Hand-over note: batch vegetable peeler for trade kitchens

I visited a dealer who supplies canteens, chip shops and small hotels. Their kitchens peel potatoes, onions and garlic by hand for an hour or more each morning. They want a small machine that takes one batch at a time, with water running through it. The dealer network would take about 2,000 a year.

What they need:
- Batch of 6 kg, peeled in three minutes or less, up to 20 batches in a morning.
- It stands on the floor beside the sink. Footprint within 450 x 450 mm without hoses and cord. No higher than 680 mm, so that a crate can be tipped in.
- One person moves it: 25 kg at most, empty.
- Loaded, it must not tip on a 10 degree slope.
- Supply: 230 V, 50 Hz, single phase, earthed socket. The circuit is shared, so it may draw 800 W at most.
- Water comes through a 13 mm hose from the tap. Waste leaves by gravity through a 50 mm hose to a gully whose mouth is 150 mm above the floor.
- Whatever does the peeling must lift out for cleaning without tools, with a pull under 50 N. While cleaning, cooks lean a hand on it: allow 150 N at the worst place.
- Nothing underneath may let a 12 mm test finger through to moving or live parts.

The surroundings are wet all day, with starch, grit, salt and detergent. Their old machines died when water got into the bearings unnoticed. A leak must show itself before it does harm.

Price: the dealer wants to sell below the present machines, which leaves us a factory cost of 280 euros, packed. Nobody asked for extras, and they will trade convenience for price.

---

**What the brief turns into**

1. *Chamber.* Potatoes lie at about 0.65 kg per litre, so 6 kg fills 9.2 L. They must tumble to be peeled on all sides, so I allow twice that, about 18 L.
2. *Loads.* The batch weighs 59 N. For a leaning hand I take 200 N at the edge of the peeling tool instead of the 150 N asked. For a jam I take 20 N m at the tool.

**How the batch is rubbed and turned over**

3. *A gritty disc turns at the bottom of a fixed upright drum.* The alternative is a drum that turns on a level axis. It needs a door that turns with it and a second skin to catch the water, and 280 euros does not allow two skins.
4. *The drum has a 318 mm bore.* Its area is 794 cm², and 234 mm between disc and lid gives 18.6 L, less a little for the disc's shape.
5. *The disc has a dome and three lobes, and the wall has four ribs.* The lobes lift the load up the wall. The ribs, 3 mm deep, brake it so that it falls back through the middle. The disc is 308 mm across, which leaves 5 mm to the wall: water and peel pass, produce does not. Where a lobe passes the foot of a rib, the gap narrows to about 3.7 mm.
6. *There is no unloading door.* A door needs a frame, a seal and a latch in a curved wall. The price decides: the cook takes the lid off and unloads by hand.

**Speed and power on a shared socket**

7. *The disc runs at about 330 rpm.* Straight on a 1,370 rpm motor, its edge would run at 22 m/s and batter the produce. A ribbed belt on pulleys of 28 and 124 mm gives 126.4 / 30.4 = 4.16 on the pitch line, so 329 rpm and 5.3 m/s.
8. *The motor gives 370 W.* That is 370 / 34.5 = 10.7 N m at the disc, before belt losses. I estimate that a batch needs 7 to 8.7 N m, still to be tested. A 250 W motor gives 7.2 N m, which is too little. A 550 W motor of equal efficiency would draw about 860 W, over the limit. This one draws 580 W.
9. *The motor hangs under the chamber, beside the centre line.* Standing beside the drum it would need 320 + 138 = 458 mm. A narrower drum would fit, but the motor would then want a splash casing of its own. An in-line gearbox costs more than a belt and lies right under the shaft seal. The price favours a stock motor and belt. Chamber above and motor below add up to 600 mm, within the 680 mm allowed.

**Keeping water out of the bearings**

10. *Few holes go through the wet floor.* The wet face of the 2 mm floor is pierced only for shaft and drain; the rivets go through its turned-down edge. Four M6 studs welded beneath it carry the whole drive.
11. *The shaft has three barriers and a tell-tale.* The disc's dome covers the opening. A V-ring follows, on top of a cap welded into the floor, then a lip seal inside the cap. What still passes meets a second V-ring in a sump above the bearings, and a 5 mm tube leads it through the bottom guard, to drip on the floor.
12. *The drain is a welded elbow with a 48 mm bore.* Three sweepers under the disc, 4 mm above the floor, push peel to it.

**A disc that lifts out, and a hand that leans on it**

13. *The hub sits loosely on the shaft and rests on a 6 mm cross pin.* No screw holds it. Two ramps, a quarter turn each, lead the pin into the hub's slot. From the other positions the cook turns the disc by its knob until it drops.
14. *The shaft is stainless 420, hardened under the seals.* The hand gives 200 N x 0.149 m = 30 N m. Even if all of it reached the cross hole, the weakest section (135 mm³) sees 222 MPa, against a yield of about 345 MPa.
15. *Two 6203 bearings stand 29 mm apart between centres.* The 30 N m loads each with about 1,030 N. The large pulley's rim reaches up round the housing, so the belt pulls only 12 mm below the lower bearing's centre.

**Drum, lid and feet**

16. *One 1 mm stainless shell, 580 mm high, is chamber, casing and frame.* A separate frame would cost more and eat into the 25 kg. The floor stands on a groove rolled into it, and six rivets hold it there.
17. *The lid is a closed flat plate with three tabs that hook under the rim.* A ring with a 177 mm middle would show the batch, but it would let a hand reach the running disc. So the cook peels by the clock, and only two 6 mm holes let air in. The lid turns 25 degrees between two pins, by the flared ends of its tabs. The disc drags it toward its locked stop.
18. *Three legs hold the feet 195 mm from the axis.* Three feet do not rock on an uneven floor.

**How 2,000 a year are made**

- Shell: laser cut, rolled, butt welded; then rim and grooves rolled and ribs pressed. Drawing a drum 580 mm deep would need tools that this volume and price cannot carry. All beads are shallow and round.
- Floor and disc: laser-cut blanks, pressed in stainless 304, with generous radii.
- Lid, bottom guard, drive base and motor cradle: laser cut and folded. The last two lie outside the wet chamber, so they are galvanised steel.
- Hub, shaft, seal cap, small pulley, spacer: turned from bar. The water inlet is turned acetal.
- Bearing housing and large pulley: gravity die cast aluminium, then machined; they need draft and stock.
- Legs: moulded in glass-filled nylon. At 6,000 a year a mould pays.
- Drain: sawn and mitred tube, with hose barbs turned on the spout.

**Bought**

Motor with thermal protector, capacitor, belt, bearings, seals, two-pole toggle switch, 4 A fuse and holder, gland, cord with plug, feet, abrasive compound, sealant, fasteners.

**Order of assembly**

1. Weld the stop pins and earth stud to the shell; push the drain elbow through the wall from inside.
2. Weld cap and studs to the floor. Lower it past the ribs onto its groove, rivet it, weld the drain, passivate, seal the edge, press in the lip seal.
3. Fit inlet, legs and feet.
4. Build shaft, bearings, housing, base and large pulley; lift them onto the studs from below.
5. Add the upper V-ring and cross pin. Hang the motor on its cradle, lay on the belt, tension and clamp.
6. Wire up, test the earth, fit the guard.
7. Weld hub and sweepers to the disc, spread on the abrasive compound and let it cure. Lower the disc and lock the lid.

**Check against the brief**

None of the changes called for below is in the model that follows yet; they all hold up its release, and so does the run-down test.

- 6 kg batch: room met, about 18 L. Three minutes, and 20 batches in a morning: to be tested, with onions and garlic too. So is the start under a full batch: on a run capacitor alone the motor starts below its rated torque, and may need a starting capacitor.
- Footprint: met, about 380 x 400 mm over feet and switch lever, within 450 x 450 mm.
- Height: met, 19 + 580 + 1 = 600 mm, under 680 mm.
- Mass: met on paper, about 19.8 kg by estimate against 25 kg; to be weighed.
- 10 degree slope: met on paper. The tipping line is 97 mm from the axis, about 80 mm after the motor's offset, so the centre of mass may lie up to 450 mm high. Even the resting batch has its centre lower, at about 420 mm.
- Supply: met, 580 W at rated load against 800 W.
- Hoses: met, with tails for 13 and 50 mm. The drain's bore lies 263 mm above the floor at its lowest, over the 150 mm gully.
- Lift-out: met by weight when lifted straight, about 23 N against 50 N (plate 1.8 kg, facing 0.26 kg, hub and sweepers about 0.25 kg), no tools. The pull past the inlet's head, and with starch dried in the hub, isn't shown and must be measured.
- Leaning hand: the shaft holds; the bending of disc and floor is to be tested.
- Test finger: met, vents are 7 mm wide.
- Leak shows: not met. Water that passes the shaft seals has its path, but the drip falls under the machine, on a floor that is often wet. The tube must end where the cook sees it drip; to be tested with a damaged seal. The way there is still to be worked out: the drive is lifted in from below with the tube in place, so an outlet through the wall must be a second piece, joined and sealed afterwards. A leak at the floor's edge has no path out yet.
- Wet, salt and detergent: not shown. Motor and toggle have no protection class yet, and splashes can rise through the vents. The motor and the toggle's successor must be ordered splash-proof, and the metals tried in salt and detergent.
- 280 euros: not costed; this must be done before release, with packing and all changes.

**Weak spots I accept or leave open**

- The lid has no interlock, so a cook can take it off and reach the running disc. There is no brake, and the toggle stays on after a power cut. This saves money, but it must be judged against the safety rules before sale. A lid switch must stop the motor, and a no-volt release must replace the toggle, so that only a fresh start sets the disc turning; both add cost. Still to be worked out are the lid switch's place at the rim, the way of its lead past the wet chamber, and how the release is sealed on the round wall. The run-down must be measured: if the disc still turns when the lid comes off, the motor needs an electric brake, as the 16 mm between its cowl and the guard are too few for a mechanical one.
- The floor's edge is riveted and sealed, not welded, so the sealant needs inspection. A leak there would run down inside to motor and wiring, so it must be caught and led out to where the cook sees it. Holes through the wall just above the groove could do this, but the sealant fills the gap there, and the skirt's foot would need a seal of its own; this is still to be worked out.
- The inlet's flat washer meets a curved wall: it is squeezed 13% at top and bottom but 28% at the sides. If it weeps under test, the head needs a curved seat.
- The disc passes the inlet's head with only 0.4 mm when centred, so the cook must lift it straight. A rolled drum can be further out of round than that, so the inlet must reach in less, or the disc be smaller.
- The drive hangs on four widely spaced studs in a thin floor; its resonance is to be tested.

design.py (build123d, millimetres) builds the pieces and their assembly, and ends with product, the parts list, where each made piece names the folder of its shop programs. Part 1 of 2:

FILE: design.py
"""Batch vegetable peeler, 6 kg: an abrasive disc turns at 330 rpm in a fixed, ribbed stainless drum."""
from math import asin, atan2, cos, degrees, hypot, radians, sin, sqrt, tan

from build123d import *


# Shell. Heights count from its lower edge; angles count from +x, so the front is -90.
SHELL_R, SHELL_H, SHELL_T, SHELL_Z = 160, 580, 1, 19
BORE_R = SHELL_R - SHELL_T
RIM_D, RIM_CURL = 10, 310
GROOVES, GROOVE_W, GROOVE_V, GROOVE_R = (38, 77, 303), 9, 4, 3
RIB_ANGLES, RIB_FROM, RIB_TO, RIB_DEPTH, RIB_R = (45, 135, 225, 315), 362, 533, 3, 9
RIVET_ANGLES, RIVET_Z, RIVET_HOLE, RIVET_L = range(0, 360, 60), 316, 3.3, 8
FRONT, LEFT, BACK = -90, 180, 90
SWITCH_Z, SWITCH_HOLE = 138, 12.2
GLAND_Z, INLET_Z, M16_HOLE, CORD_D = 107, 546, 16.2, 7.2
SEAM_ANGLE = 75  # butt weld, dressed flush
EARTH_ANGLE, EARTH_Z, FUSE_ANGLE = 188, 155, 135
M6_HOLE, CLINCH_HOLE = 6.6, 8.7
WASHER_SEAT, SWITCH_SEAT = 1.5, 1.75  # 2 mm sealing washers, squeezed on the outside and on the inside of the wall
LEGEND_W, LEGEND_H, LEGEND_T = 36, 20, 0.5

# Lid. Its tabs lie on +x and at 120 degrees from there.
LID_R, LID_T, LID_TURN = 173, 1, -70
LID_HOLES, LID_HOLE = ((101, 2), (127, 15)), 6
TAB_W, TAB_X, TAB_CORNER, TAB_RELIEF, TAB_BEND = 50, 171.7, 5, 1.5, 1
TAB_DROP, TAB_LEAN, TAB_FREE = 20, 19, 0.5  # a tab hooks 4.5 under the rim, and is bent half a degree further than it sits
TIP_L, TIP_FLARE = 29, 33

# The lid is a bayonet: it turns between two pins, and then two of its tabs pass through gates in the back of the rim
UNLOCK, GATE_ARC, GATE_TOP, GATE_HEM = -25, 28, SHELL_H - 0.5, 6
STOP_D, STOP_L, STOP_Z, STOP_ASIDE = 6, 10, 563, 9.65
GATES = [LID_TURN + UNLOCK + a for a in (120, 240)]
STOPS = (GATES[0] - UNLOCK + STOP_ASIDE, GATES[1] - STOP_ASIDE)  # locked, open

# Legs and feet. A leg's x counts outward from the shell.
LEG_ANGLES, LEG_SCREWS = (-30, 90, 210), (16, 55)
LEG_L, LEG_W, LEG_H, LEG_TOP, LEG_NOSE, LEG_ROUND = 49, 44, 69, 19, 21, 6
LEG_WALL, LEG_RIB, NUT_CHANNEL, LEG_BOSS, INSERT_D, INSERT_L = 3, 1.8, 11.2, 15, 9, 12
STRIP_W, STRIP_T, STRIP_END, STRIP_LIP_X, LEG_DRAFT = 10, 5, 11, 9, 0.6  # the tapped strip in each leg
FOOT_X, FOOT_D, FOOT_H = 35, 38, 13

# Chamber floor and drain
FLOOR_T, FLOOR_R, FLOOR_BEND, FLOOR_HOLE, SEALANT_H = 2, BORE_R - 0.5, 4, 40.2, 4
SKIRT_Z, GUTTER_Z, CROWN_Z, CROWN_R, GUTTER_R = 307.2, 325, 337, 62, 76
FLUTE_R, FLUTE_BLEND = 14, 15  # four flutes in its edge let it drop in past the ribs
DRAIN_AT, DRAIN_D, DRAIN_WALL, DRAIN_DROP, DRAIN_L, DRAIN_HOLE = 123, 52, 2, 57, 77, 52.4
DRAIN_TAIL, DRAIN_PITCH = 50, 8  # barbed for a 50 mm hose
STUDS, STUD_L, STUD_HOLE = [(x, y) for x in (-64, 108) for y in (-54, 54)], 16, 8  # the drive hangs on them

# Water inlet; its tail takes a 13 mm hose
INLET_HEAD, INLET_HEAD_T, INLET_BORE, INLET_SEAT = 25, 2, 10, 2.6
INLET_D, INLET_WASHER, WASHER_T, INLET_THREAD, INLET_TAIL, INLET_BARB, INLET_L, BARB_PITCH = 16, 24, 3, 15, 13, 14, 39, 6

# The drive. Heights count from the top of the housing's flange
DRIVE_Z = CROWN_Z - FLOOR_T
FLANGE_D, FLANGE_T, FLANGE_PCD, BARREL_D, BARREL_END = 100, CROWN_Z - GUTTER_Z, 80, 52, -59
JOURNAL, BEARING_D, BEARING_W, BEARING_Z = 17, 40, 12, (-25, -54)  # 6203, sealed both sides; tight on the shaft, sliding in an H7 seat
SEAL_LAND, SEAL_D, SEAL_W, V_RING_H, SHAFT_HOLE = 16, 30, 7, 4.5, 18  # lip seal 16 x 30 x 7 between two V-rings
CAP_D, CAP_TOP, CAP_ROOF, PILOT_D, PILOT_END = 50, 5, 3, 40, -5  # the seal's cap in the floor; its pilot centres the housing
SUMP_Z, WEEP_Z, WEEP_D, WEEP_WALL, WEEP_FROM, WEEP_AT, WEEP_BEND, WEEP_END = -10, -8, 5, 0.5, 35, 72, 15, 20 - DRIVE_Z
CLIP_D, CLIP_T, CLIP_SLOT = 42.5, 1.75, 1.85  # DIN 472
SHAFT_TOP, NOSE_L, NOSE_TIP, SHAFT_END, COLLAR_D, PULLEY_Z, PULLEY_BORE, END_TAP = 53, 9, 10, -86, 21, -61, 15, 14
KEY_W, KEY_L, KEY_DEPTH, KEY_Z = 5, 20, 3, -74  # DIN 6885
PIN_D, PIN_L, PIN_Z = 6, 28, 21  # ISO 8752
SPACER_D, SPACER_BORE, SPACER_L = 24, JOURNAL + 0.1, BEARING_Z[1] - PULLEY_Z

# Peeling disc, its rim below the ribs, and hub. Heights count from the top of the hub's flange
DISC_R, DISC_T, DISC_Z, LOBE_AT, LOBE_R, LOBE_H, LOBES = 154, 3, 28, 170, 95, 12, 3
DOME_TOP, DOME_R, DOME_H, GRIT_T = 24, 74, 22, 1.5
SWEEPER_AT, SWEEPER_L, SWEEPER_H, SWEEPER_T = 80, 70, 12, 3  # they run 4 above the gutter
HUB_FLANGE, HUB_FLANGE_T, HUB_D, HUB_END, HUB_BORE, HUB_DEPTH, HUB_PLAY, SLOT_W, RAMP = 44, 3, 28, -16, 16, 27, 0.25, 7, 38
KNOB_D, KNOB_NECK, KNOB_H, DISC_HOLE = 32, 25, 38, 32.3
SLOT_TOP = PIN_Z + PIN_D / 2 - DISC_Z

# Belt drive, ISO 9982 section PJ
SMALL_D, LARGE_D, CENTRES, BELT_Z = 28, 124, 82, -60
BELT_RIBS, BELT_PITCH, VEE_DEPTH, VEE_ROOT, VEE_HALF = 8, 2.34, 2.1, 0.5, 20
RIM_TOP, RIM_END, RIM_BORE, WEB_Z, WEB_T, BOSS_D, BOSS_L, SMALL_L = 21, -10, 110, -2, 5, 32, 26, 31

# Motor, IEC 71 B14, and what carries it
MOTOR_Z, MOTOR_D, MOTOR_L, MOTOR_SPIGOT, MOTOR_PCD, MOTOR_SHAFT, MOTOR_KEY, MOTOR_KEY_TOP = -79, 138, 213, 70, 85, 14, 5, 9
PLATE_T, PLATE_BEND, BASE_HALF, BASE_FROM, BASE_TO, BASE_DOWN, RAIL_FROM = 3, 3, 70, -76, 118, -64, 20
CLAMP_X, CLAMP_Y, SLOT_L, LUG_W, BASE_LUG_X, CRADLE_LUG_X, TENSION_Z, TENSION_L = (54, 98), 85, 16, 20, 10, 28, -90, 30
CRADLE_L, CRADLE_CORNER, NOTCH_L, NOTCH_W = 88, 16, 24, 10
SHELF_W, SHELF_TO, CAPACITOR_Y, CAPACITOR_HOLE = 40, -114, -96, 8.5
BARREL_HOLE, SPIGOT_HOLE = BARREL_D + 0.4, MOTOR_SPIGOT + 0.3
CAPACITOR_X, RAIL_Z, RAIL_TO = BASE_FROM + SHELF_W / 2, MOTOR_Z + PLATE_T, CLAMP_Y + LUG_W / 2

# Bottom guard
GUARD_R, GUARD_T, GUARD_Z, EAR_W, EAR_END, EAR_RELIEF = 158, 1, 27, 16, 7, 2
VENT_RADII, VENT_W, VENT_ARC, VENTS = range(WEEP_AT - 30, 140, 15), 7, 46, 6  # the weep tube ends in one
EAR_X = sqrt(BORE_R**2 - (EAR_W / 2) ** 2)

UP, DOWN = (Align.CENTER, Align.CENTER, Align.MIN), (Align.CENTER, Align.CENTER, Align.MAX)
OUTWARD, FLIP = (Align.MIN, Align.CENTER), Rot(180, 0, 0)


def polar(r, angle):
    return r * cos(radians(angle)), r * sin(radians(angle))


def on_wall(angle, z, r=SHELL_R):
    """A place on the shell: z points outward, y up."""
    return Plane((*polar(r, angle), z), x_dir=(*polar(1, angle + 90), 0), z_dir=(*polar(1, angle), 0)).location


def strip(corners, radius, t):
    """Section of bent sheet about its middle line, with inside bend radius."""
    with BuildSketch() as section:
        with BuildLine():
            FilletPolyline(*corners, radius=radius + t / 2)
        trace(line_width=t)
    return section.sketch


def turned(*outline):
    """A solid of revolution from (radius, height) corners."""
    with BuildPart() as solid:
        with BuildSketch(Plane.XZ):
            Polygon(*outline, align=None)
        revolve(axis=Axis.Z)
    return solid.part


def ring(bore, outside, height):
    with BuildPart() as solid:
        Cylinder(outside / 2, height, align=UP)
        Hole(bore / 2)
    return solid.part


# Drum

SHELL_HOLES = [  # angle, height, diameter
    (FRONT, SWITCH_Z, SWITCH_HOLE), (FUSE_ANGLE, SWITCH_Z, SWITCH_HOLE), (LEFT, GLAND_Z, M16_HOLE),
    (BACK, INLET_Z, M16_HOLE), (BACK, GUTTER_Z - DRAIN_DROP, DRAIN_HOLE),
    *[(a, z, M6_HOLE) for a in LEG_ANGLES for z in LEG_SCREWS]]
RIVET_HOLES = [(a, RIVET_Z, RIVET_HOLE) for a in RIVET_ANGLES]


def rib_die(radius):
    with BuildPart() as die:
        with BuildSketch(Plane.XZ):
            with Locations((0, (RIB_FROM + RIB_TO) / 2)):
                SlotCenterToCenter(RIB_TO - RIB_FROM, 2 * radius, rotation=90)
            split(bisect_by=Plane.YZ)
        revolve(axis=Axis.Z)
    return die.part


def wall_line():
    """The middle of the sheet, from the lower edge to the end of the curl."""
    mid, curl = SHELL_R - SHELL_T / 2, (RIM_D - SHELL_T) / 2
    grooves = [p for z in GROOVES for p in ((mid, z - GROOVE_W / 2), (mid - GROOVE_V, z), (mid, z + GROOVE_W / 2))]
    with BuildLine() as line:
        FilletPolyline((mid, 0), *grooves, (mid, SHELL_H - RIM_D / 2), radius=GROOVE_R)
        CenterArc((mid + curl, SHELL_H - RIM_D / 2), curl, 180, -RIM_CURL)
    return line.wire()


def gate(inner, outer, top, *underside):
    with BuildPart() as sector:
        with BuildSketch(Plane.XZ.rotated((0, 0, -GATE_ARC / 2))) as section:
            Polygon((outer, top), (inner, top), *underside, align=None)
            fillet(section.vertices().group_by(Axis.Y)[-1], 0.9 * SHELL_T)
        revolve(axis=Axis.Z, revolution_arc=GATE_ARC)
    return sector.part


def make_shell():
    ribs = [polar(SHELL_R - RIB_DEPTH + RIB_R, a) for a in RIB_ANGLES]
    low, hem = SHELL_H - RIM_D - 1, SHELL_R + SHELL_T
    with BuildPart() as shell:
        with BuildSketch(Plane.XZ):
            trace(wall_line().edges(), line_width=SHELL_T)
        revolve(axis=Axis.Z)
        with Locations(*[Rot(0, 0, a) for a in GATES]):  # the edge is cut shorter there, and hemmed flat
            add(gate(BORE_R - 1, LID_R, SHELL_H + 1, (BORE_R - 1, low), (LID_R, low)), mode=Mode.SUBTRACT)
            add(gate(BORE_R, hem, GATE_TOP, (BORE_R, low), (SHELL_R, low), (SHELL_R, GATE_TOP - GATE_HEM), (hem, GATE_TOP - GATE_HEM)))
        with BuildPart():
            with Locations(*ribs):
                add(rib_die(RIB_R + SHELL_T))
            Cylinder(SHELL_R, SHELL_H, align=UP, mode=Mode.INTERSECT)
        with Locations(*ribs):
            add(rib_die(RIB_R), mode=Mode.SUBTRACT)
        for angle, z, d in SHELL_HOLES + RIVET_HOLES:
            with Locations(on_wall(angle, z)):
                Cylinder(d / 2, 12, mode=Mode.SUBTRACT)
    return shell.part


TAB_ROOT, TAB_KNEE = TAB_X - 4, Vector(TAB_X - TAB_DROP * tan(radians(TAB_LEAN)), LID_T / 2 - TAB_DROP)
TAB_LINE = [(TAB_ROOT, LID_T / 2), (TAB_X, LID_T / 2), TAB_KNEE, TAB_KNEE + polar(TIP_L, TIP_FLARE - 90)]


def lid_plate():
    with BuildSketch() as plate:
        Circle(LID_R)
        with Locations(*LID_HOLES):
            Circle(LID_HOLE / 2, mode=Mode.SUBTRACT)
        with PolarLocations(TAB_ROOT, 3):
            Rectangle(20, TAB_W + 2 * TAB_RELIEF, align=OUTWARD, mode=Mode.SUBTRACT)
    return plate.sketch


def make_lid():
    with BuildPart() as tab:
        with BuildSketch(Plane.XZ):
            add(strip(TAB_LINE, TAB_BEND, LID_T))
        extrude(amount=TAB_W / 2, both=True)
        fillet(tab.faces().sort_by(Axis.Z)[0].edges().sort_by(SortBy.LENGTH)[:2], TAB_CORNER)
    with BuildPart() as lid:
        extrude(lid_plate(), amount=LID_T)
        with PolarLocations(0, 3):
            add(tab.part)
    return lid.part


def floor_form(inset):
    """All that lies under the floor's top, sunk by inset; its origin lies on the crown."""
    gutter = GUTTER_Z - CROWN_Z - inset
    shift = inset * tan(atan2(CROWN_Z - GUTTER_Z, GUTTER_R - CROWN_R) / 2)
    with BuildPart() as form:
        with BuildSketch(Plane.XY.offset(gutter)) as outline:
            Circle(FLOOR_R - inset)
            with Locations(*[polar(FLOOR_R - RIB_DEPTH + FLUTE_R, a) for a in RIB_ANGLES]):
                Circle(FLUTE_R + inset, mode=Mode.SUBTRACT)
            fillet(outline.vertices(), FLUTE_BLEND - inset)
        extrude(amount=SKIRT_Z - GUTTER_Z + inset)
        fillet(form.edges().group_by(Axis.Z)[-1], FLOOR_BEND + FLOOR_T - inset)
        with BuildSketch(Plane.XZ) as crown:
            Polygon((0, -inset), (0, gutter - 1), (GUTTER_R + 5, gutter - 1), (GUTTER_R + 5, gutter), (GUTTER_R - shift, gutter), (CROWN_R - shift, -inset), align=None)
            brow, foot = crown.vertices().sort_by(Axis.X)[2:4]
            fillet(brow, FLOOR_BEND + FLOOR_T - inset)
            fillet(crown.vertices().sort_by_distance(foot)[0], FLOOR_BEND + inset)
        revolve(axis=Axis.Z)
    return form.part


FLOOR_HOLES = [(0, 0, FLOOR_HOLE), (0, DRAIN_AT, DRAIN_HOLE)]


def make_chamber_floor():
    with BuildPart() as floor:
        add(floor_form(0))
        add(floor_form(FLOOR_T), mode=Mode.SUBTRACT)
        for x, y, d in FLOOR_HOLES:
            with Locations((x, y)):
                Hole(d / 2)
        with Locations(*[on_wall(a, RIVET_Z - CROWN_Z) for a in RIVET_ANGLES]):
            Cylinder(RIVET_HOLE / 2, 8, mode=Mode.SUBTRACT)
    return floor.part


def barbs(root, crest, end, pitch):
    """The outline of a hose tail with three barbs, toward its end."""
    return [*[p for z in (end - k * pitch for k in (3, 2, 1)) for p in ((root / 2, z), (crest / 2, z + 1), (crest / 2, z + 1.5))], (root / 2, end)]


def drain_tube(*outside):
    """A leg of the drain's elbow, mitred at its origin."""
    bore = DRAIN_D / 2 - DRAIN_WALL
    with BuildPart() as tube:
        add(turned((bore, -DRAIN_D), (DRAIN_D / 2, -DRAIN_D), *outside, (bore, outside[-1][1])))
        split(bisect_by=Plane((0, 0, 0), z_dir=(-1, 0, 1)))
    return tube.part


def make_drain_stub():
    return drain_tube((DRAIN_D / 2, DRAIN_DROP))


SPOUT_TAIL = [(DRAIN_D / 2, DRAIN_L - 3.5 * DRAIN_PITCH), *barbs(DRAIN_TAIL, DRAIN_D, DRAIN_L, DRAIN_PITCH)]


def make_drain_spout():
    return drain_tube(*SPOUT_TAIL)


PILOT_R = PILOT_D / 2 - 0.02
CAP_OUTSIDE = [(PILOT_R - 0.6, PILOT_END), (PILOT_R, PILOT_END + 1), (PILOT_R, FLOOR_T), (CAP_D / 2, FLOOR_T)]
CAP_INSIDE = [(SEAL_D / 2 + 0.3, PILOT_END), (SEAL_D / 2, PILOT_END + 1), (SEAL_D / 2, CAP_ROOF), (SHAFT_HOLE / 2, CAP_ROOF)]
CAP_SLOPE = [(PILOT_D / 2, CAP_TOP), (CAP_D / 2, 2 * FLOOR_T)]


def make_seal_cap():
    return turned(*CAP_OUTSIDE, *CAP_SLOPE[::-1], (SHAFT_HOLE / 2, CAP_TOP), *CAP_INSIDE[::-1])


def inlet_outline():
    return [(INLET_HEAD / 2 - 0.5, -INLET_HEAD_T), (INLET_HEAD / 2, 0.5 - INLET_HEAD_T), (INLET_HEAD / 2, 0), (INLET_D / 2, 0),
            (INLET_D / 2, INLET_THREAD), (INLET_TAIL / 2, INLET_THREAD + 1.5), *barbs(INLET_TAIL, INLET_BARB, INLET_L, BARB_PITCH)]


def make_water_inlet():
    bore = INLET_BORE / 2
    return turned(*inlet_outline(), (bore, INLET_L), (bore, 1 - INLET_HEAD_T), (bore + 1, -INLET_HEAD_T))


def make_inlet_washer():
    return ring(INLET_D, INLET_WASHER, WASHER_T)


def make_legend_plate():
    with BuildPart() as plate:
        with BuildSketch(Plane.XZ):
            with BuildLine():
                r = SHELL_R + LEGEND_T / 2
                CenterArc((0, -SHELL_R), r, 90 - LEGEND_W / 2 / radians(r), LEGEND_W / radians(r))
            trace(line_width=LEGEND_T)
        extrude(amount=LEGEND_H / 2, both=True)
        Hole(SWITCH_HOLE / 2)
    return plate.part


def leg_block(inset):
    """The leg's wedge, so far under its skin."""
    slope = asin((LEG_L - LEG_TOP) / hypot(LEG_L - LEG_TOP, LEG_H - LEG_NOSE))
    nose, top = inset * tan(slope / 2), inset * tan(radians(45) - slope / 2)
    with BuildPart() as block:
        with BuildSketch(Plane.XZ) as side:
            Polygon((-10, 0), (LEG_L - inset, 0), (LEG_L - inset - 0.4, LEG_NOSE - nose), (LEG_TOP - top, LEG_H - inset), (-10, LEG_H - inset), align=None)
            fillet([v for v in side.vertices() if v.X > 0 and v.Y > 0], 2 * LEG_ROUND - inset)
        extrude(amount=LEG_W, both=True)
        with BuildSketch(Plane.YZ):
            Trapezoid(LEG_W - 2 * inset, LEG_H + 1, 89, align=(Align.CENTER, Align.MIN))
        extrude(amount=LEG_L + 1, both=True, mode=Mode.INTERSECT)
        fillet([e for e in block.edges() if abs(e.center().Y) > 1 and e.center().X > -9 and e.center().Z > 1], LEG_ROUND - inset)
    return block.part


LEG_BACK = Plane((LEG_WALL - 0.4, 0, 0), x_dir=(0, 1, 0), z_dir=(1, 0, -tan(radians(LEG_DRAFT))))  # the inside of its back wall


def leg_hollow():
    with BuildPart() as hollow:
        add(leg_block(LEG_WALL))
        split(bisect_by=LEG_BACK)
        with BuildSketch():  # two lipped ribs make a slot in which the nut strip wedges, and tie the foot's boss to the back
            with GridLocations(0, NUT_CHANNEL + LEG_RIB, 1, 2):
                Rectangle(FOOT_X - 1, LEG_RIB, align=OUTWARD)
            with Locations((STRIP_LIP_X, NUT_CHANNEL / 2), (STRIP_LIP_X, -NUT_CHANNEL / 2)):
                Rectangle(LEG_RIB, LEG_RIB + 1, align=OUTWARD)
        extrude(amount=LEG_H, taper=-0.5, mode=Mode.SUBTRACT)
        with Locations((FOOT_X, 0)):
            Cone(LEG_BOSS / 2, LEG_BOSS / 2 + 1, LEG_H, align=UP, mode=Mode.SUBTRACT)
        with BuildPart():
            with Locations((FOOT_X, 0)):
                Cone(INSERT_D / 2 + 0.02, INSERT_D / 2 - 0.62, LEG_H, align=UP)
            add(leg_block(LEG_WALL), mode=Mode.INTERSECT)
    return hollow.part


def make_leg():
    with BuildPart() as leg:
        add(leg_block(0))
        with Locations((-SHELL_R, 0)):
            Cylinder(SHELL_R, 3 * LEG_H, mode=Mode.SUBTRACT)
        add(leg_hollow(), mode=Mode.SUBTRACT)
        with Locations(*[Location((0, 0, z), (0, 90, 0)) for z in LEG_SCREWS]):
            Cylinder(M6_HOLE / 2, 3 * LEG_WALL, mode=Mode.SUBTRACT)
    return leg.part


STRIP_FROM, STRIP_TO = LEG_SCREWS[0] - STRIP_END, LEG_SCREWS[1] + STRIP_END  # pushed up to the leg's roof, its holes meet the leg's


def make_nut_strip():
    with BuildPart() as bar:
        with Locations((0, (STRIP_FROM + STRIP_TO) / 2)):
            Box(STRIP_W, STRIP_TO - STRIP_FROM, STRIP_T, align=UP)
        with Locations(*[(0, z) for z in LEG_SCREWS]):
            Hole(3)
    return bar.part


EAR_LINE = [(EAR_X - 4, -GUARD_T / 2), (EAR_X - GUARD_T / 2, -GUARD_T / 2), (EAR_X - GUARD_T / 2, EAR_END - GUARD_Z)]

def guard_plate():
    with BuildSketch() as plate:
        Circle(GUARD_R)
        with PolarLocations(EAR_X - 4, 3):
            Rectangle(10, EAR_W + 2 * EAR_RELIEF, align=OUTWARD, mode=Mode.SUBTRACT)
        with PolarLocations(0, VENTS):
            for r in VENT_RADII:
                SlotArc(Edge.make_circle(r, start_angle=30 - VENT_ARC / 2, end_angle=30 + VENT_ARC / 2), VENT_W, mode=Mode.SUBTRACT)
    return plate.sketch


def make_bottom_guard():
    with BuildPart() as ear:
        with BuildSketch(Plane.XZ):
            add(strip(EAR_LINE, GUARD_T, GUARD_T))
        extrude(amount=EAR_W / 2, both=True)
        with Locations(on_wall(0, LEG_SCREWS[0] - GUARD_Z, EAR_X)):
            Hole(M6_HOLE / 2)
    with BuildPart() as guard:
        extrude(guard_plate(), amount=GUARD_T, dir=(0, 0, -1))
        with PolarLocations(0, 3):
            add(ear.part)
    return guard.part

# Disc and spindle

def hump(top, foot, height, lift):
    """A round rise, flat to radius top, that falls in two arcs to radius foot; raised by lift."""
    arc = ((foot - top) ** 2 + height**2) / (4 * height)
    with BuildPart() as rise:
        with BuildSketch(Plane.XZ):
            with BuildLine():
                brow = CenterArc((top, height - arc), arc + lift, 90, -degrees(asin((foot - top) / 2 / arc)))
                TangentArc(brow @ 1, (foot, lift), tangent=brow % 1)
                Polyline((foot, lift), (foot, -10), (0, -10), (0, height + lift), *([brow @ 0] if top else []))
            make_face()
        revolve(axis=Axis.Z)
    return rise.part


def disc_form(lift):
    """All that lies under the disc's domed and lobed surface, raised by lift; z = 0 is the underside of its flat."""
    with BuildPart() as form:
        with Locations((0, 0, -20)):
            Cylinder(LOBE_AT + LOBE_R + 5, 20 + lift, align=UP)
        add(hump(DOME_TOP, DOME_R, DOME_H, lift))
        with PolarLocations(LOBE_AT, LOBES):
            add(hump(0, LOBE_R, LOBE_H, lift))
    return form.part


def disc_layer(under, over, bore, radius):
    with BuildPart() as layer:
        add(disc_form(over))
        add(disc_form(under), mode=Mode.SUBTRACT)
        Cylinder(radius, 4 * DOME_H, mode=Mode.INTERSECT)
        Hole(bore / 2)
    return layer.part


def make_peeling_disc():
    return disc_layer(0, DISC_T, DISC_HOLE, DISC_R)


def make_sweeper():
    with BuildPart() as vane:
        Box(SWEEPER_L, SWEEPER_T, SWEEPER_H, align=(Align.MIN, Align.CENTER, Align.MAX))
    return vane.part


KNOB = [(KNOB_D / 2 - 3, KNOB_H), (KNOB_D / 2, KNOB_H - 3), (KNOB_D / 2, KNOB_H - 7), (KNOB_NECK / 2, KNOB_H - 13),
        (KNOB_NECK / 2, DISC_T + 9), (KNOB_D / 2, DISC_T + 3), (KNOB_D / 2, 0), (HUB_FLANGE / 2, 0)]


def make_disc_hub():
    bore = HUB_BORE / 2
    with BuildPart() as hub:
        add(turned((0, KNOB_H), *KNOB, (HUB_FLANGE / 2, -HUB_FLANGE_T), (HUB_D / 2, -HUB_FLANGE_T), (HUB_D / 2, HUB_END + 1), (HUB_D / 2 - 1, HUB_END),
                   (bore + 1, HUB_END), (bore, HUB_END + 1), (bore, HUB_DEPTH), (bore - 0.25, HUB_DEPTH), (bore - 0.25, HUB_DEPTH + 1), (0, HUB_DEPTH + 3.8)))
        with Locations((0, 0, SLOT_TOP)):
            Box(HUB_FLANGE, SLOT_W, -HUB_END, align=DOWN, mode=Mode.SUBTRACT)
        for turn in (0, 180):  # a quarter-turn ramp leads each end of the pin into the slot; the driven flanks stay square
            with BuildSketch(Plane.XZ.rotated((0, 0, turn))):
                Polygon((0, HUB_END), (HUB_D / 2, HUB_END), (HUB_D / 2, HUB_END + HUB_D / 2 * tan(radians(RAMP))), align=None)
            extrude(amount=HUB_D, mode=Mode.SUBTRACT)
    return hub.part


NOSE_R, STUB_R, JOURNAL_R = (HUB_BORE - HUB_PLAY) / 2, PULLEY_BORE / 2 - 0.01, JOURNAL / 2 + 0.003  # loose fit, slip fit, k5
COLLAR_Z, STEP_Z = (BEARING_Z[0], BEARING_Z[1] + BEARING_W), PULLEY_Z + 1  # the pulley bears on the spacer, not on the step
LAND_Z = (BEARING_Z[0] + BEARING_W + 2, CAP_TOP + V_RING_H + 1)  # the seals' land, which the upper bearing passes without touching


def shaft_ends(stock=0):
    """The upper and the lower outline, each from its end to the collar, with stock for grinding."""
    land, journal = SEAL_LAND / 2 + stock, JOURNAL_R + stock
    return ([(NOSE_TIP / 2, SHAFT_TOP), (NOSE_R, SHAFT_TOP - NOSE_L), (NOSE_R, LAND_Z[1] + 1), (land, LAND_Z[1]), (land, LAND_Z[0]),
             (journal, LAND_Z[0] - 2), (journal, COLLAR_Z[0]), (COLLAR_D / 2, COLLAR_Z[0])],
            [(STUB_R - 0.5, SHAFT_END), (STUB_R, SHAFT_END + 0.5), (STUB_R, STEP_Z), (journal, STEP_Z), (journal, COLLAR_Z[1]), (COLLAR_D / 2, COLLAR_Z[1])])


def make_shaft():
    upper, lower = shaft_ends()
    with BuildPart() as shaft:
        add(turned((0, SHAFT_TOP), *upper, *lower[::-1], (0, SHAFT_END)))
        with Locations(Location((0, 0, PIN_Z), (0, 90, 0))):
            Hole(PIN_D / 2)
        with BuildSketch(Plane.YZ.offset(PULLEY_BORE / 2 - KEY_DEPTH)):
            with Locations((0, KEY_Z)):
                SlotOverall(KEY_L, KEY_W, rotation=90)
        extrude(amount=KEY_W, mode=Mode.SUBTRACT)
        with Locations((0, 0, SHAFT_END)):
            Cylinder(3, END_TAP, align=UP, mode=Mode.SUBTRACT)
            Cylinder(2.5, END_TAP + 3, align=UP, mode=Mode.SUBTRACT)
    return shaft.part


BARREL = [(BARREL_D / 2, -FLANGE_T), (BARREL_D / 2, -FLANGE_T - 4), (BARREL_D / 2 - 1.4, BARREL_END)]
SHOULDER_Z, CLIP_Z = BEARING_Z[0] + BEARING_W + 0.2, BEARING_Z[1] - CLIP_SLOT  # the upper bearing floats
RELIEF_D, RELIEF_Z, WEEP_HOLE, WEEP_HOLE_END = 32, SHOULDER_Z + 0.8, WEEP_D + 0.1, 17
BASE_SCREWS = [polar(FLANGE_PCD / 2, a) for a in range(45, 360, 90)]
SUMP = [(PILOT_D / 2 + 0.5, 0), (PILOT_D / 2, -1), (PILOT_D / 2, SUMP_Z), (SHAFT_HOLE / 2, SUMP_Z)]  # catches what passes the lip seal


def make_bearing_housing():
    seat = BEARING_D / 2
    with BuildPart() as housing:
        add(turned((FLANGE_D / 2, 0), (FLANGE_D / 2, -FLANGE_T), *BARREL, (seat + 0.5, BARREL_END), (seat, BARREL_END + 1),
                   (seat, CLIP_Z), (CLIP_D / 2, CLIP_Z), (CLIP_D / 2, BEARING_Z[1]), (seat, BEARING_Z[1]), (seat, SHOULDER_Z),
                   (RELIEF_D / 2, SHOULDER_Z), (RELIEF_D / 2, RELIEF_Z), (SHAFT_HOLE / 2, RELIEF_Z), *SUMP[::-1]))
        with Locations(*BASE_SCREWS):
            Hole(3)
        with Locations(on_wall(LEFT, WEEP_Z, WEEP_HOLE_END)):
            Cylinder(WEEP_HOLE / 2, FLANGE_D / 2, align=UP, mode=Mode.SUBTRACT)
    return housing.part


def make_weep_tube():
    """Leads a leak past pulley and motor, to drip where it is seen."""
    with BuildPart() as tube:
        with BuildLine(Plane.XZ):
            FilletPolyline((WEEP_FROM, WEEP_Z), (WEEP_AT, WEEP_Z), (WEEP_AT, WEEP_END), radius=WEEP_BEND)
        with BuildSketch(on_wall(0, WEEP_Z, WEEP_FROM)):
            Circle(WEEP_D / 2)
            Circle(WEEP_D / 2 - WEEP_WALL, mode=Mode.SUBTRACT)
        sweep()
    return tube.part


def make_pulley_spacer():
    return ring(SPACER_BORE, SPACER_D, SPACER_L)


# Belt drive

VEES = [(k - (BELT_RIBS - 1) / 2) * BELT_PITCH for k in range(BELT_RIBS)]
VEE_MOUTH = VEE_ROOT / 2 + VEE_DEPTH * tan(radians(VEE_HALF))


def vees(r, z, depth=VEE_DEPTH):
    """The zigzag of the belt's ribs about height z, rising."""
    root = VEE_MOUTH - depth * tan(radians(VEE_HALF))
    return [p for v in VEES for p in ((r, z + v - VEE_MOUTH), (r - depth, z + v - root), (r - depth, z + v + root), (r, z + v + VEE_MOUTH))]


def pulley_recesses():
    """The cast hollows above and below the web, with draft."""
    rim, boss = RIM_BORE / 2, BOSS_D / 2
    with BuildSketch() as hollows:
        for floor, mouth in ((WEB_Z, WEB_Z + 26), (WEB_Z - WEB_T, WEB_Z - WEB_T - 26)):
            Polygon((boss + 1, floor), (rim - 1, floor), (rim, mouth), (boss, mouth), align=None)
        fillet(hollows.vertices().group_by(Axis.Y)[1] + hollows.vertices().group_by(Axis.Y)[2], 3)
    return hollows.sketch


def make_large_pulley():
    r, bore = LARGE_D / 2, PULLEY_BORE / 2
    with BuildPart() as pulley:
        with BuildSketch(Plane.XZ):
            Polygon((bore, 0), (bore, -BOSS_L), (r / 2, -BOSS_L), (r / 2, RIM_END), (r, RIM_END), *vees(r, BELT_Z - PULLEY_Z), (r, RIM_TOP), (r / 2, RIM_TOP), (r / 2, 0), align=None)
            add(pulley_recesses(), mode=Mode.SUBTRACT)
        revolve(axis=Axis.Z)
        Box(bore + KEY_W - KEY_DEPTH + 0.3, KEY_W, 3 * BOSS_L, align=(Align.MIN, Align.CENTER, Align.CENTER), mode=Mode.SUBTRACT)
    return pulley.part


def make_small_pulley():
    r, bore = SMALL_D / 2, MOTOR_SHAFT / 2
    with BuildPart() as pulley:
        add(turned((bore, 0), (r, 0), *vees(r, BELT_Z - MOTOR_Z), (r, SMALL_L), (bore, SMALL_L)))
        Box(MOTOR_KEY_TOP + 0.3, MOTOR_KEY, 3 * SMALL_L, align=(Align.MIN, Align.CENTER, Align.CENTER), mode=Mode.SUBTRACT)
    return pulley.part


def lug_line(root, outside, level):
    """Middle line of a tension lug that is bent down from a plate's inner edge."""
    return [(root, level), (outside + PLATE_T / 2, level), (outside + PLATE_T / 2, TENSION_Z - LUG_W / 2)]


def lugs(line):
    with BuildPart() as pair:
        for y in (CLAMP_Y, -CLAMP_Y):
            with BuildSketch(Plane.XZ.offset(y)):
                add(strip(line, PLATE_BEND, PLATE_T))
            extrude(amount=LUG_W / 2, both=True)
    return pair.part


WEB_LEVEL, RAIL_LEVEL, WALL_Y, CRADLE_FROM = -FLANGE_T - PLATE_T / 2, RAIL_Z + PLATE_T / 2, BASE_HALF - PLATE_T / 2, CENTRES - CRADLE_L / 2
BASE_WALL = [(0, WEB_LEVEL), (WALL_Y, WEB_LEVEL), (WALL_Y, BASE_DOWN)]
BASE_RAIL, BASE_SHELF = [[*BASE_WALL[:2], (WALL_Y, RAIL_LEVEL), (end, RAIL_LEVEL)] for end in (RAIL_TO, -SHELF_TO)]
BASE_LUG, CRADLE_LUG = lug_line(RAIL_FROM, BASE_LUG_X, RAIL_LEVEL), lug_line(CRADLE_FROM, CRADLE_LUG_X, MOTOR_Z + PLATE_T / 2)
CLAMPS = [(x, y) for x in CLAMP_X for y in (-CLAMP_Y, CLAMP_Y)]
WEB_HOLES = [(0, 0, BARREL_HOLE), *[(x, y, M6_HOLE) for x, y in BASE_SCREWS], *[(x, y, STUD_HOLE) for x, y in STUDS]]


def make_drive_base():
    """A hat section: the cradle is clamped under its two rails, from below."""
    with BuildPart() as base:
        for line, start in ((BASE_WALL, BASE_FROM), (BASE_RAIL, RAIL_FROM)):
            with BuildSketch(Plane.YZ.offset(start)):
                add(strip(line, PLATE_BEND, PLATE_T))
                mirror(about=Plane.YZ)
            extrude(amount=BASE_TO - start)
        with BuildSketch(Plane.YZ.offset(BASE_FROM)):  # shelf for the capacitor
            add(strip([(-y, z) for y, z in BASE_SHELF], PLATE_BEND, PLATE_T))
        extrude(amount=SHELF_W)
        add(lugs(BASE_LUG))
        for x, y, d in (*WEB_HOLES, (CAPACITOR_X, CAPACITOR_Y, CAPACITOR_HOLE), *[(x, y, CLINCH_HOLE) for x, y in CLAMPS]):
            with Locations((x, y)):
                Hole(d / 2)
        with Locations(*[Location((0, y, TENSION_Z), (0, 90, 0)) for y in (-CLAMP_Y, CLAMP_Y)]):
            Hole(CLINCH_HOLE / 2)
        with BuildSketch():  # notch for the weep tube
            with Locations((BASE_FROM, 0)):
                SlotOverall(2 * NOTCH_L, NOTCH_W)
        extrude(amount=-2 * FLANGE_T, mode=Mode.SUBTRACT)
    return base.part


MOTOR_SCREWS = [polar(MOTOR_PCD / 2, a) for a in range(45, 360, 90)]


def cradle_plate():
    with BuildSketch() as plate:
        with Locations((CENTRES, 0)):
            Rectangle(CRADLE_L, 2 * RAIL_TO)
        chamfer(plate.vertices().group_by(Axis.X)[-1], CRADLE_CORNER)
        with Locations((CENTRES, 0)):
            Circle(SPIGOT_HOLE / 2, mode=Mode.SUBTRACT)
            with Locations(*MOTOR_SCREWS):
                Circle(M6_HOLE / 2, mode=Mode.SUBTRACT)
        with Locations(*CLAMPS):
            SlotOverall(SLOT_L, M6_HOLE, mode=Mode.SUBTRACT)
    return plate.sketch


def make_motor_cradle():
    with BuildPart() as cradle:
        extrude(Pos(0, 0, MOTOR_Z) * cradle_plate(), amount=PLATE_T)
        add(lugs(CRADLE_LUG))
    return cradle.part


# Bought parts, to their catalogue sizes

def make_belt():
    small, large = SMALL_D / 2, LARGE_D / 2
    a = asin((large - small) / CENTRES)
    p, q = (large * sin(a), large * cos(a)), (CENTRES + small * sin(a), small * cos(a))
    edge = BELT_RIBS * BELT_PITCH / 2
    with BuildPart() as belt:
        with BuildLine() as line:
            Line(p, q)
            ThreePointArc(q, (CENTRES + small, 0), (q[0], -q[1]))
            Line((q[0], -q[1]), (p[0], -p[1]))
            ThreePointArc((p[0], -p[1]), (-large, 0), p)
        with BuildSketch(Plane((*p, 0), x_dir=(sin(a), cos(a), 0), z_dir=(cos(a), -sin(a), 0))):
            Polygon((0, -edge), *vees(0, 0, 1.7), (0, edge), (1.8, edge), (1.8, -edge), align=None)
        sweep(path=line.wire())
    return belt.part


def make_motor_housing():
    with BuildPart() as housing:
        add(turned((0, -1), (20, -1), (20, 2.5), (MOTOR_SPIGOT / 2, 2.5), (MOTOR_SPIGOT / 2, 0), (52.5, 0), (52.5, -37), (66, -37), (66, -54), (61, -54), (61, -158), (0, -158)))
        with PolarLocations(63.5, 24):  # fins
            with Locations((0, 0, -54)):
                Box(10.8, 2.5, 104, align=DOWN)
        with Locations((-84, 0, -95)):  # terminal box
            Box(56, 94, 94)
            with Locations(Location((0, -47, 0), (90, 0, 0))):  # its cable gland
                Cylinder(11, 18, align=UP)
        with Locations(*MOTOR_SCREWS):
            Cylinder(3, 11, align=DOWN, mode=Mode.SUBTRACT)
        Hole(8.6)
    return housing.part


def make_motor_cowl():
    r = MOTOR_D / 2
    with BuildPart() as cowl:
        add(turned((0, -MOTOR_L), (r - 5, -MOTOR_L), (r, 5 - MOTOR_L), (r, -158), (r - 3, -158), (r - 3, 8 - MOTOR_L), (r - 8, 3 - MOTOR_L), (0, 3 - MOTOR_L)))
        with PolarLocations(36, 20):  # air grille
            Box(36, 4, 3 * MOTOR_L, mode=Mode.SUBTRACT)
    return cowl.part


def make_motor_shaft():
    r = MOTOR_SHAFT / 2 - 0.01  # slip fit
    with BuildPart() as shaft:
        add(turned((0, 17.5), (2.5, 17.5), (2.5, 30), (r, 30), (r, 0), (8.5, 0), (8.5, -174), (14, -174), (14, -196), (0, -196)))
        with Locations((MOTOR_KEY_TOP - MOTOR_KEY / 2, 0, 15)):
            Box(MOTOR_KEY, MOTOR_KEY - 0.02, 20)
        with Locations((0, 0, -185)):
            with PolarLocations(30, 7):  # fan
                Box(38, 3, 22)
    return shaft.part


def make_capacitor():
    with BuildPart() as capacitor:
        add(turned((0, -10), (4, -10), (4, 0), (20, 0), (20, 70), (0, 70)))
        with Locations((-4, 0, 70), (4, 0, 70)):
            Cylinder(1.3, 40, align=UP)
    return capacitor.part


def make_lip_seal():
    r, out = SEAL_LAND / 2 - 0.3, SEAL_D / 2 + 0.1  # lip and rubber skin are squeezed
    return turned((r + 1.5, 0), (out, 0), (out, SEAL_W), (out - 1.7, SEAL_W), (out - 1.7, 2), (r + 2.1, 2), (r + 2.5, 6.5), (r + 1.6, 6.5), (r, 5), (r + 1.5, 2))


def make_v_ring():
    r = SEAL_LAND / 2 - 0.1  # it is stretched onto the shaft, and its lip presses on the face at z = 0
    return turned((r, V_RING_H), (r, 1.2), (r + 3.7, -0.2), (r + 4.2, 0.5), (r + 1.5, 1.8), (r + 4, 2.1), (r + 2.6, V_RING_H))


def make_abrasive_facing():
    return disc_layer(DISC_T, DISC_T + GRIT_T, HUB_FLANGE, DISC_R - 1)


def make_circlip():
    with BuildPart() as clip:
        add(ring(CLIP_D - 7, CLIP_D, CLIP_T))
        with Locations((0, -CLIP_D / 2)):
            Box(7, 12, 6, mode=Mode.SUBTRACT)
    return clip.part


def make_key():
    with BuildPart() as key:
        with BuildSketch():
            SlotOverall(KEY_L, KEY_W)
        extrude(amount=KEY_W)
    return key.part


def make_nut(d, flats, height):
    with BuildPart() as nut:
        with BuildSketch():
            RegularPolygon(flats / 2, 6, major_radius=False, rotation=90)
            if d:
                Circle(d / 2, mode=Mode.SUBTRACT)
        extrude(amount=height)
    return nut.part


def make_lock_nut():
    with BuildPart() as nut:
        add(make_nut(6, 10, 5.2))
        add(turned((3, 5.2), (4.7, 5.2), (4, 7), (3, 7)))
    return nut.part


def make_bolt(length, d=6, flats=10, head=4):
    with BuildPart() as bolt:
        add(make_nut(0, flats, head))
        Cylinder(d / 2, length, align=DOWN)
    return bolt.part


def make_weld_stud(d, length):
    return turned((0, 0), (d / 2 + 0.75, 0), (d / 2 + 0.75, 1), (d / 2, 1), (d / 2, length), (0, length))


def make_drive_pin():
    with BuildPart() as pin:
        add(ring(PIN_D - 2.4, PIN_D, PIN_L))
        Box(PIN_D, 0.7, PIN_L, align=(Align.MIN, Align.CENTER, Align.MIN), mode=Mode.SUBTRACT)
    return pin.part


def make_sealant():
    """The skirt is bedded in it down to the groove; it fills the flutes, and is wiped to a cove on top."""
    gutter, low, inner = GUTTER_Z - CROWN_Z, SKIRT_Z + 1.5 - CROWN_Z, DRAIN_AT + DRAIN_HOLE / 2 + 0.5
    with BuildPart() as bed:
        add(turned((inner, low), (BORE_R, low), (BORE_R, gutter + SEALANT_H), (inner, gutter + 0.5)))
        add(floor_form(0), mode=Mode.SUBTRACT)
        with Locations(*[on_wall(a, RIVET_Z - CROWN_Z) for a in RIVET_ANGLES]):
            Cylinder(RIVET_HOLE / 2, 8, mode=Mode.SUBTRACT)
    return bed.part


def make_button_screw(d, length):
    return turned((0, -length), (d / 2, -length), (d / 2, 0), (d / 2 + 2.25, 0), (d / 2 + 2.25, 0.5), (0.35 * d, 0.55 * d), (0, 0.55 * d))


def make_rivet(grip):
    return turned((0, 0.4), (1, 0.4), (1, 1.3), (2.2, 1.05), (3.35, 0.45), (3.35, 0), (1.6, 0), (1.6, -grip), (2.3, -grip - 0.6), (1.7, 1 - RIVET_L), (0, 1 - RIVET_L))


def make_foot_pad():
    with BuildPart() as pad:
        with BuildSketch(Plane.XZ) as section:
            Polygon((0, -SHELL_Z), (FOOT_D / 2 + 0.5, -SHELL_Z), (FOOT_D / 2 - 2.5, FOOT_H - SHELL_Z), (9, FOOT_H - SHELL_Z), (9, 0), (0, 0), align=None)
            fillet([v for v in section.vertices() if v.X > 10], 2.5)
        revolve(axis=Axis.Z)
        Cylinder(4, 10, align=DOWN, mode=Mode.SUBTRACT)
    return pad.part


def make_switch_bush():
    with BuildPart() as bush:
        Box(29, 19, 0.6, align=DOWN)
        add(ring(8.74, 12, 12))
        add(make_nut(11, 17, 4))  # back nut
    return bush.part


def make_switch_terminals():
    with BuildPart() as terminals:
        with Locations(*[(x, y, -20) for x in (-9.5, 0) for y in (-5.25, 5.25)]):
            Box(0.8, 6.3, 8, align=DOWN)
    return terminals.part


def make_switch_lever():
    with BuildPart() as lever:
        with Locations(Location((0, 0, 7.8), (0, -13, 0))):
            Sphere(4.32)
            Cone(2, 3, 18.7, align=UP)
            with Locations((0, 0, 18.7)):
                Sphere(3)
    return lever.part


def make_fuse_holder():
    return turned((0, -28), (5.4, -28), (5.4, -10), (6, -10), (6, 0), (7.5, 0), (7.5, 2), (6.5, 2), (6.5, 9), (0, 9))


def make_fuse_terminals():
    with BuildPart() as terminals:
        with Locations((-3, 0, -28), (3, 0, -28)):
            Box(0.5, 4.8, 7, align=DOWN)
    return terminals.part


def make_gland():
    with BuildPart() as gland:
        add(turned((0, -9), (8, -9), (8, 0), (9.5, 0), (9.5, 1), (8, 1), (8, 6.5), (9.1, 6.5), (9.1, 18), (8.3, 21), (6.2, 23), (0, 23)))
        with Locations((0, 0, 1)):
            add(make_nut(0, 19, 4.5))
        with Locations((0, 0, 6.5)):
            add(make_nut(0, 19, 10))
        Hole(CORD_D / 2)
    return gland.part


def make_ring_terminal():
    with BuildPart() as terminal:
        add(ring(4.3, 8, 0.75))
        with Locations((6, 0, 0)):
            Box(6, 2.8, 0.75, align=UP)
        with Locations(Location((7, 0, 1.65), (0, 90, 0))):
            add(ring(2.4, 4.3, 10))
    return terminal.part

def make_plug():
    with BuildPart() as plug:
        add(turned((0, 0), (18.4, 0), (18.4, 17.5), (19.75, 17.5), (19.75, 21.5), (9, 38), (6.5, 38), (5, 62), (0, 62)))
        with Locations((-9.5, 0), (9.5, 0)):
            Cylinder(2.4, 19, align=DOWN)
    return plug.part


if __name__ == "__main__":
    drum = Pos(0, 0, SHELL_Z)
    lid = drum * Pos(0, 0, SHELL_H) * Rot(0, 0, LID_TURN)
    drive = drum * Pos(0, 0, DRIVE_Z)
    motor = drive * Pos(CENTRES, 0, MOTOR_Z)
    drain = drum * Pos(0, DRAIN_AT, GUTTER_Z - DRAIN_DROP)
    inlet = drum * on_wall(BACK, INLET_Z, BORE_R - INLET_SEAT)
    switch = drum * on_wall(FRONT, SWITCH_Z, BORE_R - SWITCH_SEAT - 4)
    gland = drum * on_wall(LEFT, GLAND_Z, SHELL_R + WASHER_SEAT)
    fuse = drum * on_wall(FUSE_ANGLE, SWITCH_Z, SHELL_R + WASHER_SEAT)
    hub = drive * Pos(0, 0, DISC_Z)
    disc = hub * Pos(0, 0, -DOME_H)

    studs = [drive * Pos(x, y, -FLANGE_T) * FLIP for x, y in STUDS]
    jacks = [drive * Location((0, y, TENSION_Z), (0, 90, 0)) for y in (-CLAMP_Y, CLAMP_Y)]
    earth = drum * on_wall(EARTH_ANGLE, EARTH_Z, BORE_R - 0.02) * FLIP
    capacitor = drive * Pos(CAPACITOR_X, CAPACITOR_Y, RAIL_Z) * FLIP
    plug = Pos(20, 290, 19.75) * Rot(0, -90, 0) * Rot(0, 0, 90)
    legs = [drum * Rot(0, 0, a) * Pos(SHELL_R, 0, 0) for a in LEG_ANGLES]
    clamps = [drive * Pos(x, y, MOTOR_Z) * FLIP for x, y in CLAMPS]
    rings = [earth * Pos(0, 0, z) * Rot(0, 0, a) for z, a in ((4.2, 90), (9.05, -90))]  # each lead has a lock washer and nut of its own

    leg, nut_strip, sweeper = make_leg(), make_nut_strip(), make_sweeper()
    foot_pad, rivet, v_ring = make_foot_pad(), make_rivet(SHELL_R - FLOOR_R + FLOOR_T), make_v_ring()
    foot_stud = turned((0, -10), (4, -10), (4, 20), (0, 20))
    insert = turned((4, 0), (INSERT_D / 2, 0), (INSERT_D / 2, -INSERT_L), (4, -INSERT_L))
    clinch_nut = turned((3, -0.9), (4.35, -0.9), (4.35, 0), (5.5, 0), (5.5, 4), (3, 4))
    inner_ring, outer_ring = ring(JOURNAL, 24.4, BEARING_W), ring(24.5, BEARING_D, BEARING_W)
    m6_washer, panel_washer, terminal = ring(6.4, 12, 1.6), ring(12, 16, 2), make_ring_terminal()
    lock_nut, m6_nut, m4_nut = make_lock_nut(), make_nut(6, 10, 5.2), make_nut(4, 7, 3.2)
    m6x12, tension_screw, button_screw = make_bolt(12), make_bolt(TENSION_L), make_button_screw(6, 12)
    floor_stud, stop_pin = make_weld_stud(6, STUD_L), make_weld_stud(STOP_D, STOP_L)
    squeezed = Pos(0, 0, -WASHER_SEAT / 2 - 1)  # a sealing washer behind a shoulder

    assembly = Compound(children=[
        drum * make_shell(),  # Shell-1
        *[drum * on_wall(a, STOP_Z, SHELL_R - 0.02) * stop_pin for a in STOPS],  # Stop pin
        lid * make_lid(),  # Lid-1
        drum * Pos(0, 0, CROWN_Z) * make_chamber_floor(),  # Chamber floor-1
        drive * make_seal_cap(),  # Seal cap-1
        *[place * floor_stud for place in studs],  # Floor stud
        *[drum * on_wall(a, RIVET_Z) * rivet for a in RIVET_ANGLES],  # Rivet
        drum * Pos(0, 0, CROWN_Z) * make_sealant(),  # Sealant-1
        drain * Rot(0, 0, BACK) * make_drain_stub(),  # Drain stub-1
        drain * on_wall(BACK, 0, 0) * Rot(0, 0, 90) * make_drain_spout(),  # Drain spout-1
        inlet * make_water_inlet(),  # Water inlet-1
        inlet * Pos(0, 0, (INLET_SEAT - WASHER_T) / 2) * make_inlet_washer(),  # Inlet washer-1
        drum * on_wall(BACK, INLET_Z) * make_nut(16, 24, 8),  # Inlet nut-1
        disc * make_peeling_disc(),  # Peeling disc-1
        disc * make_abrasive_facing(),  # Abrasive facing-1
        *[disc * Rot(0, 0, (k + 0.5) * 360 / LOBES) * Pos(SWEEPER_AT, 0, 0) * sweeper for k in range(LOBES)],  # Sweeper
        hub * make_disc_hub(),  # Disc hub-1
        drive * make_shaft(),  # Shaft-1
        drive * on_wall(0, PIN_Z, -PIN_L / 2) * make_drive_pin(),  # Drive pin-1
        drive * make_bearing_housing(),  # Bearing housing-1
        drive * Rot(0, 0, LEFT) * make_weep_tube(),  # Weep tube-1
        *[drive * Pos(0, 0, z) * inner_ring for z in BEARING_Z],  # Bearing inner ring
        *[drive * Pos(0, 0, z) * outer_ring for z in BEARING_Z],  # Bearing outer ring
        drive * Pos(0, 0, BEARING_Z[1] - CLIP_T - 0.05) * make_circlip(),  # Circlip-1
        drive * Pos(0, 0, CAP_ROOF - SEAL_W) * make_lip_seal(),  # Lip seal-1
        *[drive * Pos(0, 0, z) * v_ring for z in (CAP_TOP, SUMP_Z)],  # V-ring
        drive * make_drive_base(),  # Drive base-1
        *[drive * Pos(x, y, -FLANGE_T - PLATE_T) * FLIP * m6x12 for x, y in BASE_SCREWS],  # Base screw
        *[place * Pos(0, 0, PLATE_T) * m6_washer for place in studs],  # Stud washer
        *[place * Pos(0, 0, PLATE_T + 1.6) * lock_nut for place in studs],  # Stud nut
        drive * Pos(0, 0, PULLEY_Z) * make_pulley_spacer(),  # Pulley spacer-1
        drive * Pos(0, 0, PULLEY_Z) * make_large_pulley(),  # Large pulley-1
        drive * on_wall(0, KEY_Z, PULLEY_BORE / 2 - KEY_DEPTH) * Rot(0, 0, 90) * make_key(),  # Key-1
        drive * Pos(0, 0, PULLEY_Z - BOSS_L) * FLIP * ring(6.4, 25, 3),  # Pulley washer-1
        drive * Pos(0, 0, PULLEY_Z - BOSS_L - 3) * FLIP * make_bolt(16),  # Pulley screw-1
        drive * make_motor_cradle(),  # Motor cradle-1
        *[place * clinch_nut for place in (*[p * Pos(0, 0, -2 * PLATE_T) * FLIP for p in clamps], *[p * Pos(0, 0, BASE_LUG_X + PLATE_T) for p in jacks])],  # Clinch nut
        *[place * m6_washer for place in clamps],  # Clamp washer
        *[place * Pos(0, 0, 1.6) * m6x12 for place in clamps],  # Clamp screw
        *[place * Pos(0, 0, CRADLE_LUG_X - TENSION_L) * FLIP * tension_screw for place in jacks],  # Tension screw
        *[place * Pos(0, 0, BASE_LUG_X) * FLIP * m6_nut for place in jacks],  # Tension nut
        motor * make_motor_housing(),  # Motor housing-1
        motor * make_motor_cowl(),  # Motor cowl-1
        motor * make_motor_shaft(),  # Motor shaft-1
        *[motor * Pos(x, y, PLATE_T) * button_screw for x, y in MOTOR_SCREWS],  # Motor screw
        motor * make_small_pulley(),  # Small pulley-1
        motor * Pos(0, 0, SMALL_L) * ring(5.3, 20, 3),  # End washer-1
        motor * Pos(0, 0, SMALL_L + 3) * make_bolt(12, 5, 8, 3.5),  # End screw-1
        drive * Pos(0, 0, BELT_Z) * make_belt(),  # Belt-1
        capacitor * make_capacitor(),  # Capacitor-1
        capacitor * Pos(0, 0, -PLATE_T) * FLIP * make_nut(8, 13, 4),  # Capacitor nut-1
        switch * make_switch_bush(),  # Switch bush-1
        switch * Pos(0, 0, -0.6) * Box(28.6, 18.6, 19.4, align=DOWN),  # Switch case-1
        switch * make_switch_terminals(),  # Switch terminals-1
        switch * make_switch_lever(),  # Switch lever-1
        drum * on_wall(FRONT, SWITCH_Z) * make_legend_plate(),  # Legend plate-1
        drum * on_wall(FRONT, SWITCH_Z, SHELL_R + LEGEND_T) * make_nut(12, 15, 2.8),  # Switch nut-1
        *[place * panel_washer for place in (drum * on_wall(FRONT, SWITCH_Z, BORE_R - SWITCH_SEAT / 2 - 1), fuse * squeezed)],  # Panel washer
        fuse * make_fuse_holder(),  # Fuse holder-1
        fuse * make_fuse_terminals(),  # Fuse terminals-1
        drum * on_wall(FUSE_ANGLE, SWITCH_Z, BORE_R - 0.2) * FLIP * make_nut(12, 15, 2.8),  # Fuse nut-1
        gland * make_gland(),  # Gland-1
        gland * squeezed * ring(16, 20, 2),  # Gland washer-1
        drum * on_wall(LEFT, GLAND_Z, BORE_R - 0.38) * FLIP * make_nut(16, 22, 5),  # Gland nut-1
        earth * make_weld_stud(4, 16),  # Earth stud-1
        *[place * terminal for place in rings],  # Ring terminal
        *[place * Pos(0, 0, 0.75) * ring(4.3, 8, 0.9) for place in rings],  # Earth washer
        *[place * m4_nut for place in (*[p * Pos(0, 0, 1.65) for p in rings], earth * Pos(0, 0, 1))],  # Earth nut
        plug * make_plug(),  # Plug-1
        *[place * leg for place in legs],  # Leg
        *[place * Pos(FOOT_X, 0, 0) * FLIP * insert for place in legs],  # Foot insert
        *[place * Pos(FOOT_X, 0, 0) * foot_pad for place in legs],  # Foot pad
        *[place * Pos(FOOT_X, 0, 0) * foot_stud for place in legs],  # Foot stud
        *[place * LEG_BACK.location * nut_strip for place in legs],  # Nut strip
        *[drum * on_wall(a, z, r) * FLIP * button_screw for z, r in zip(LEG_SCREWS, (EAR_X - GUARD_T, BORE_R - 0.08)) for a in LEG_ANGLES],  # Leg screw
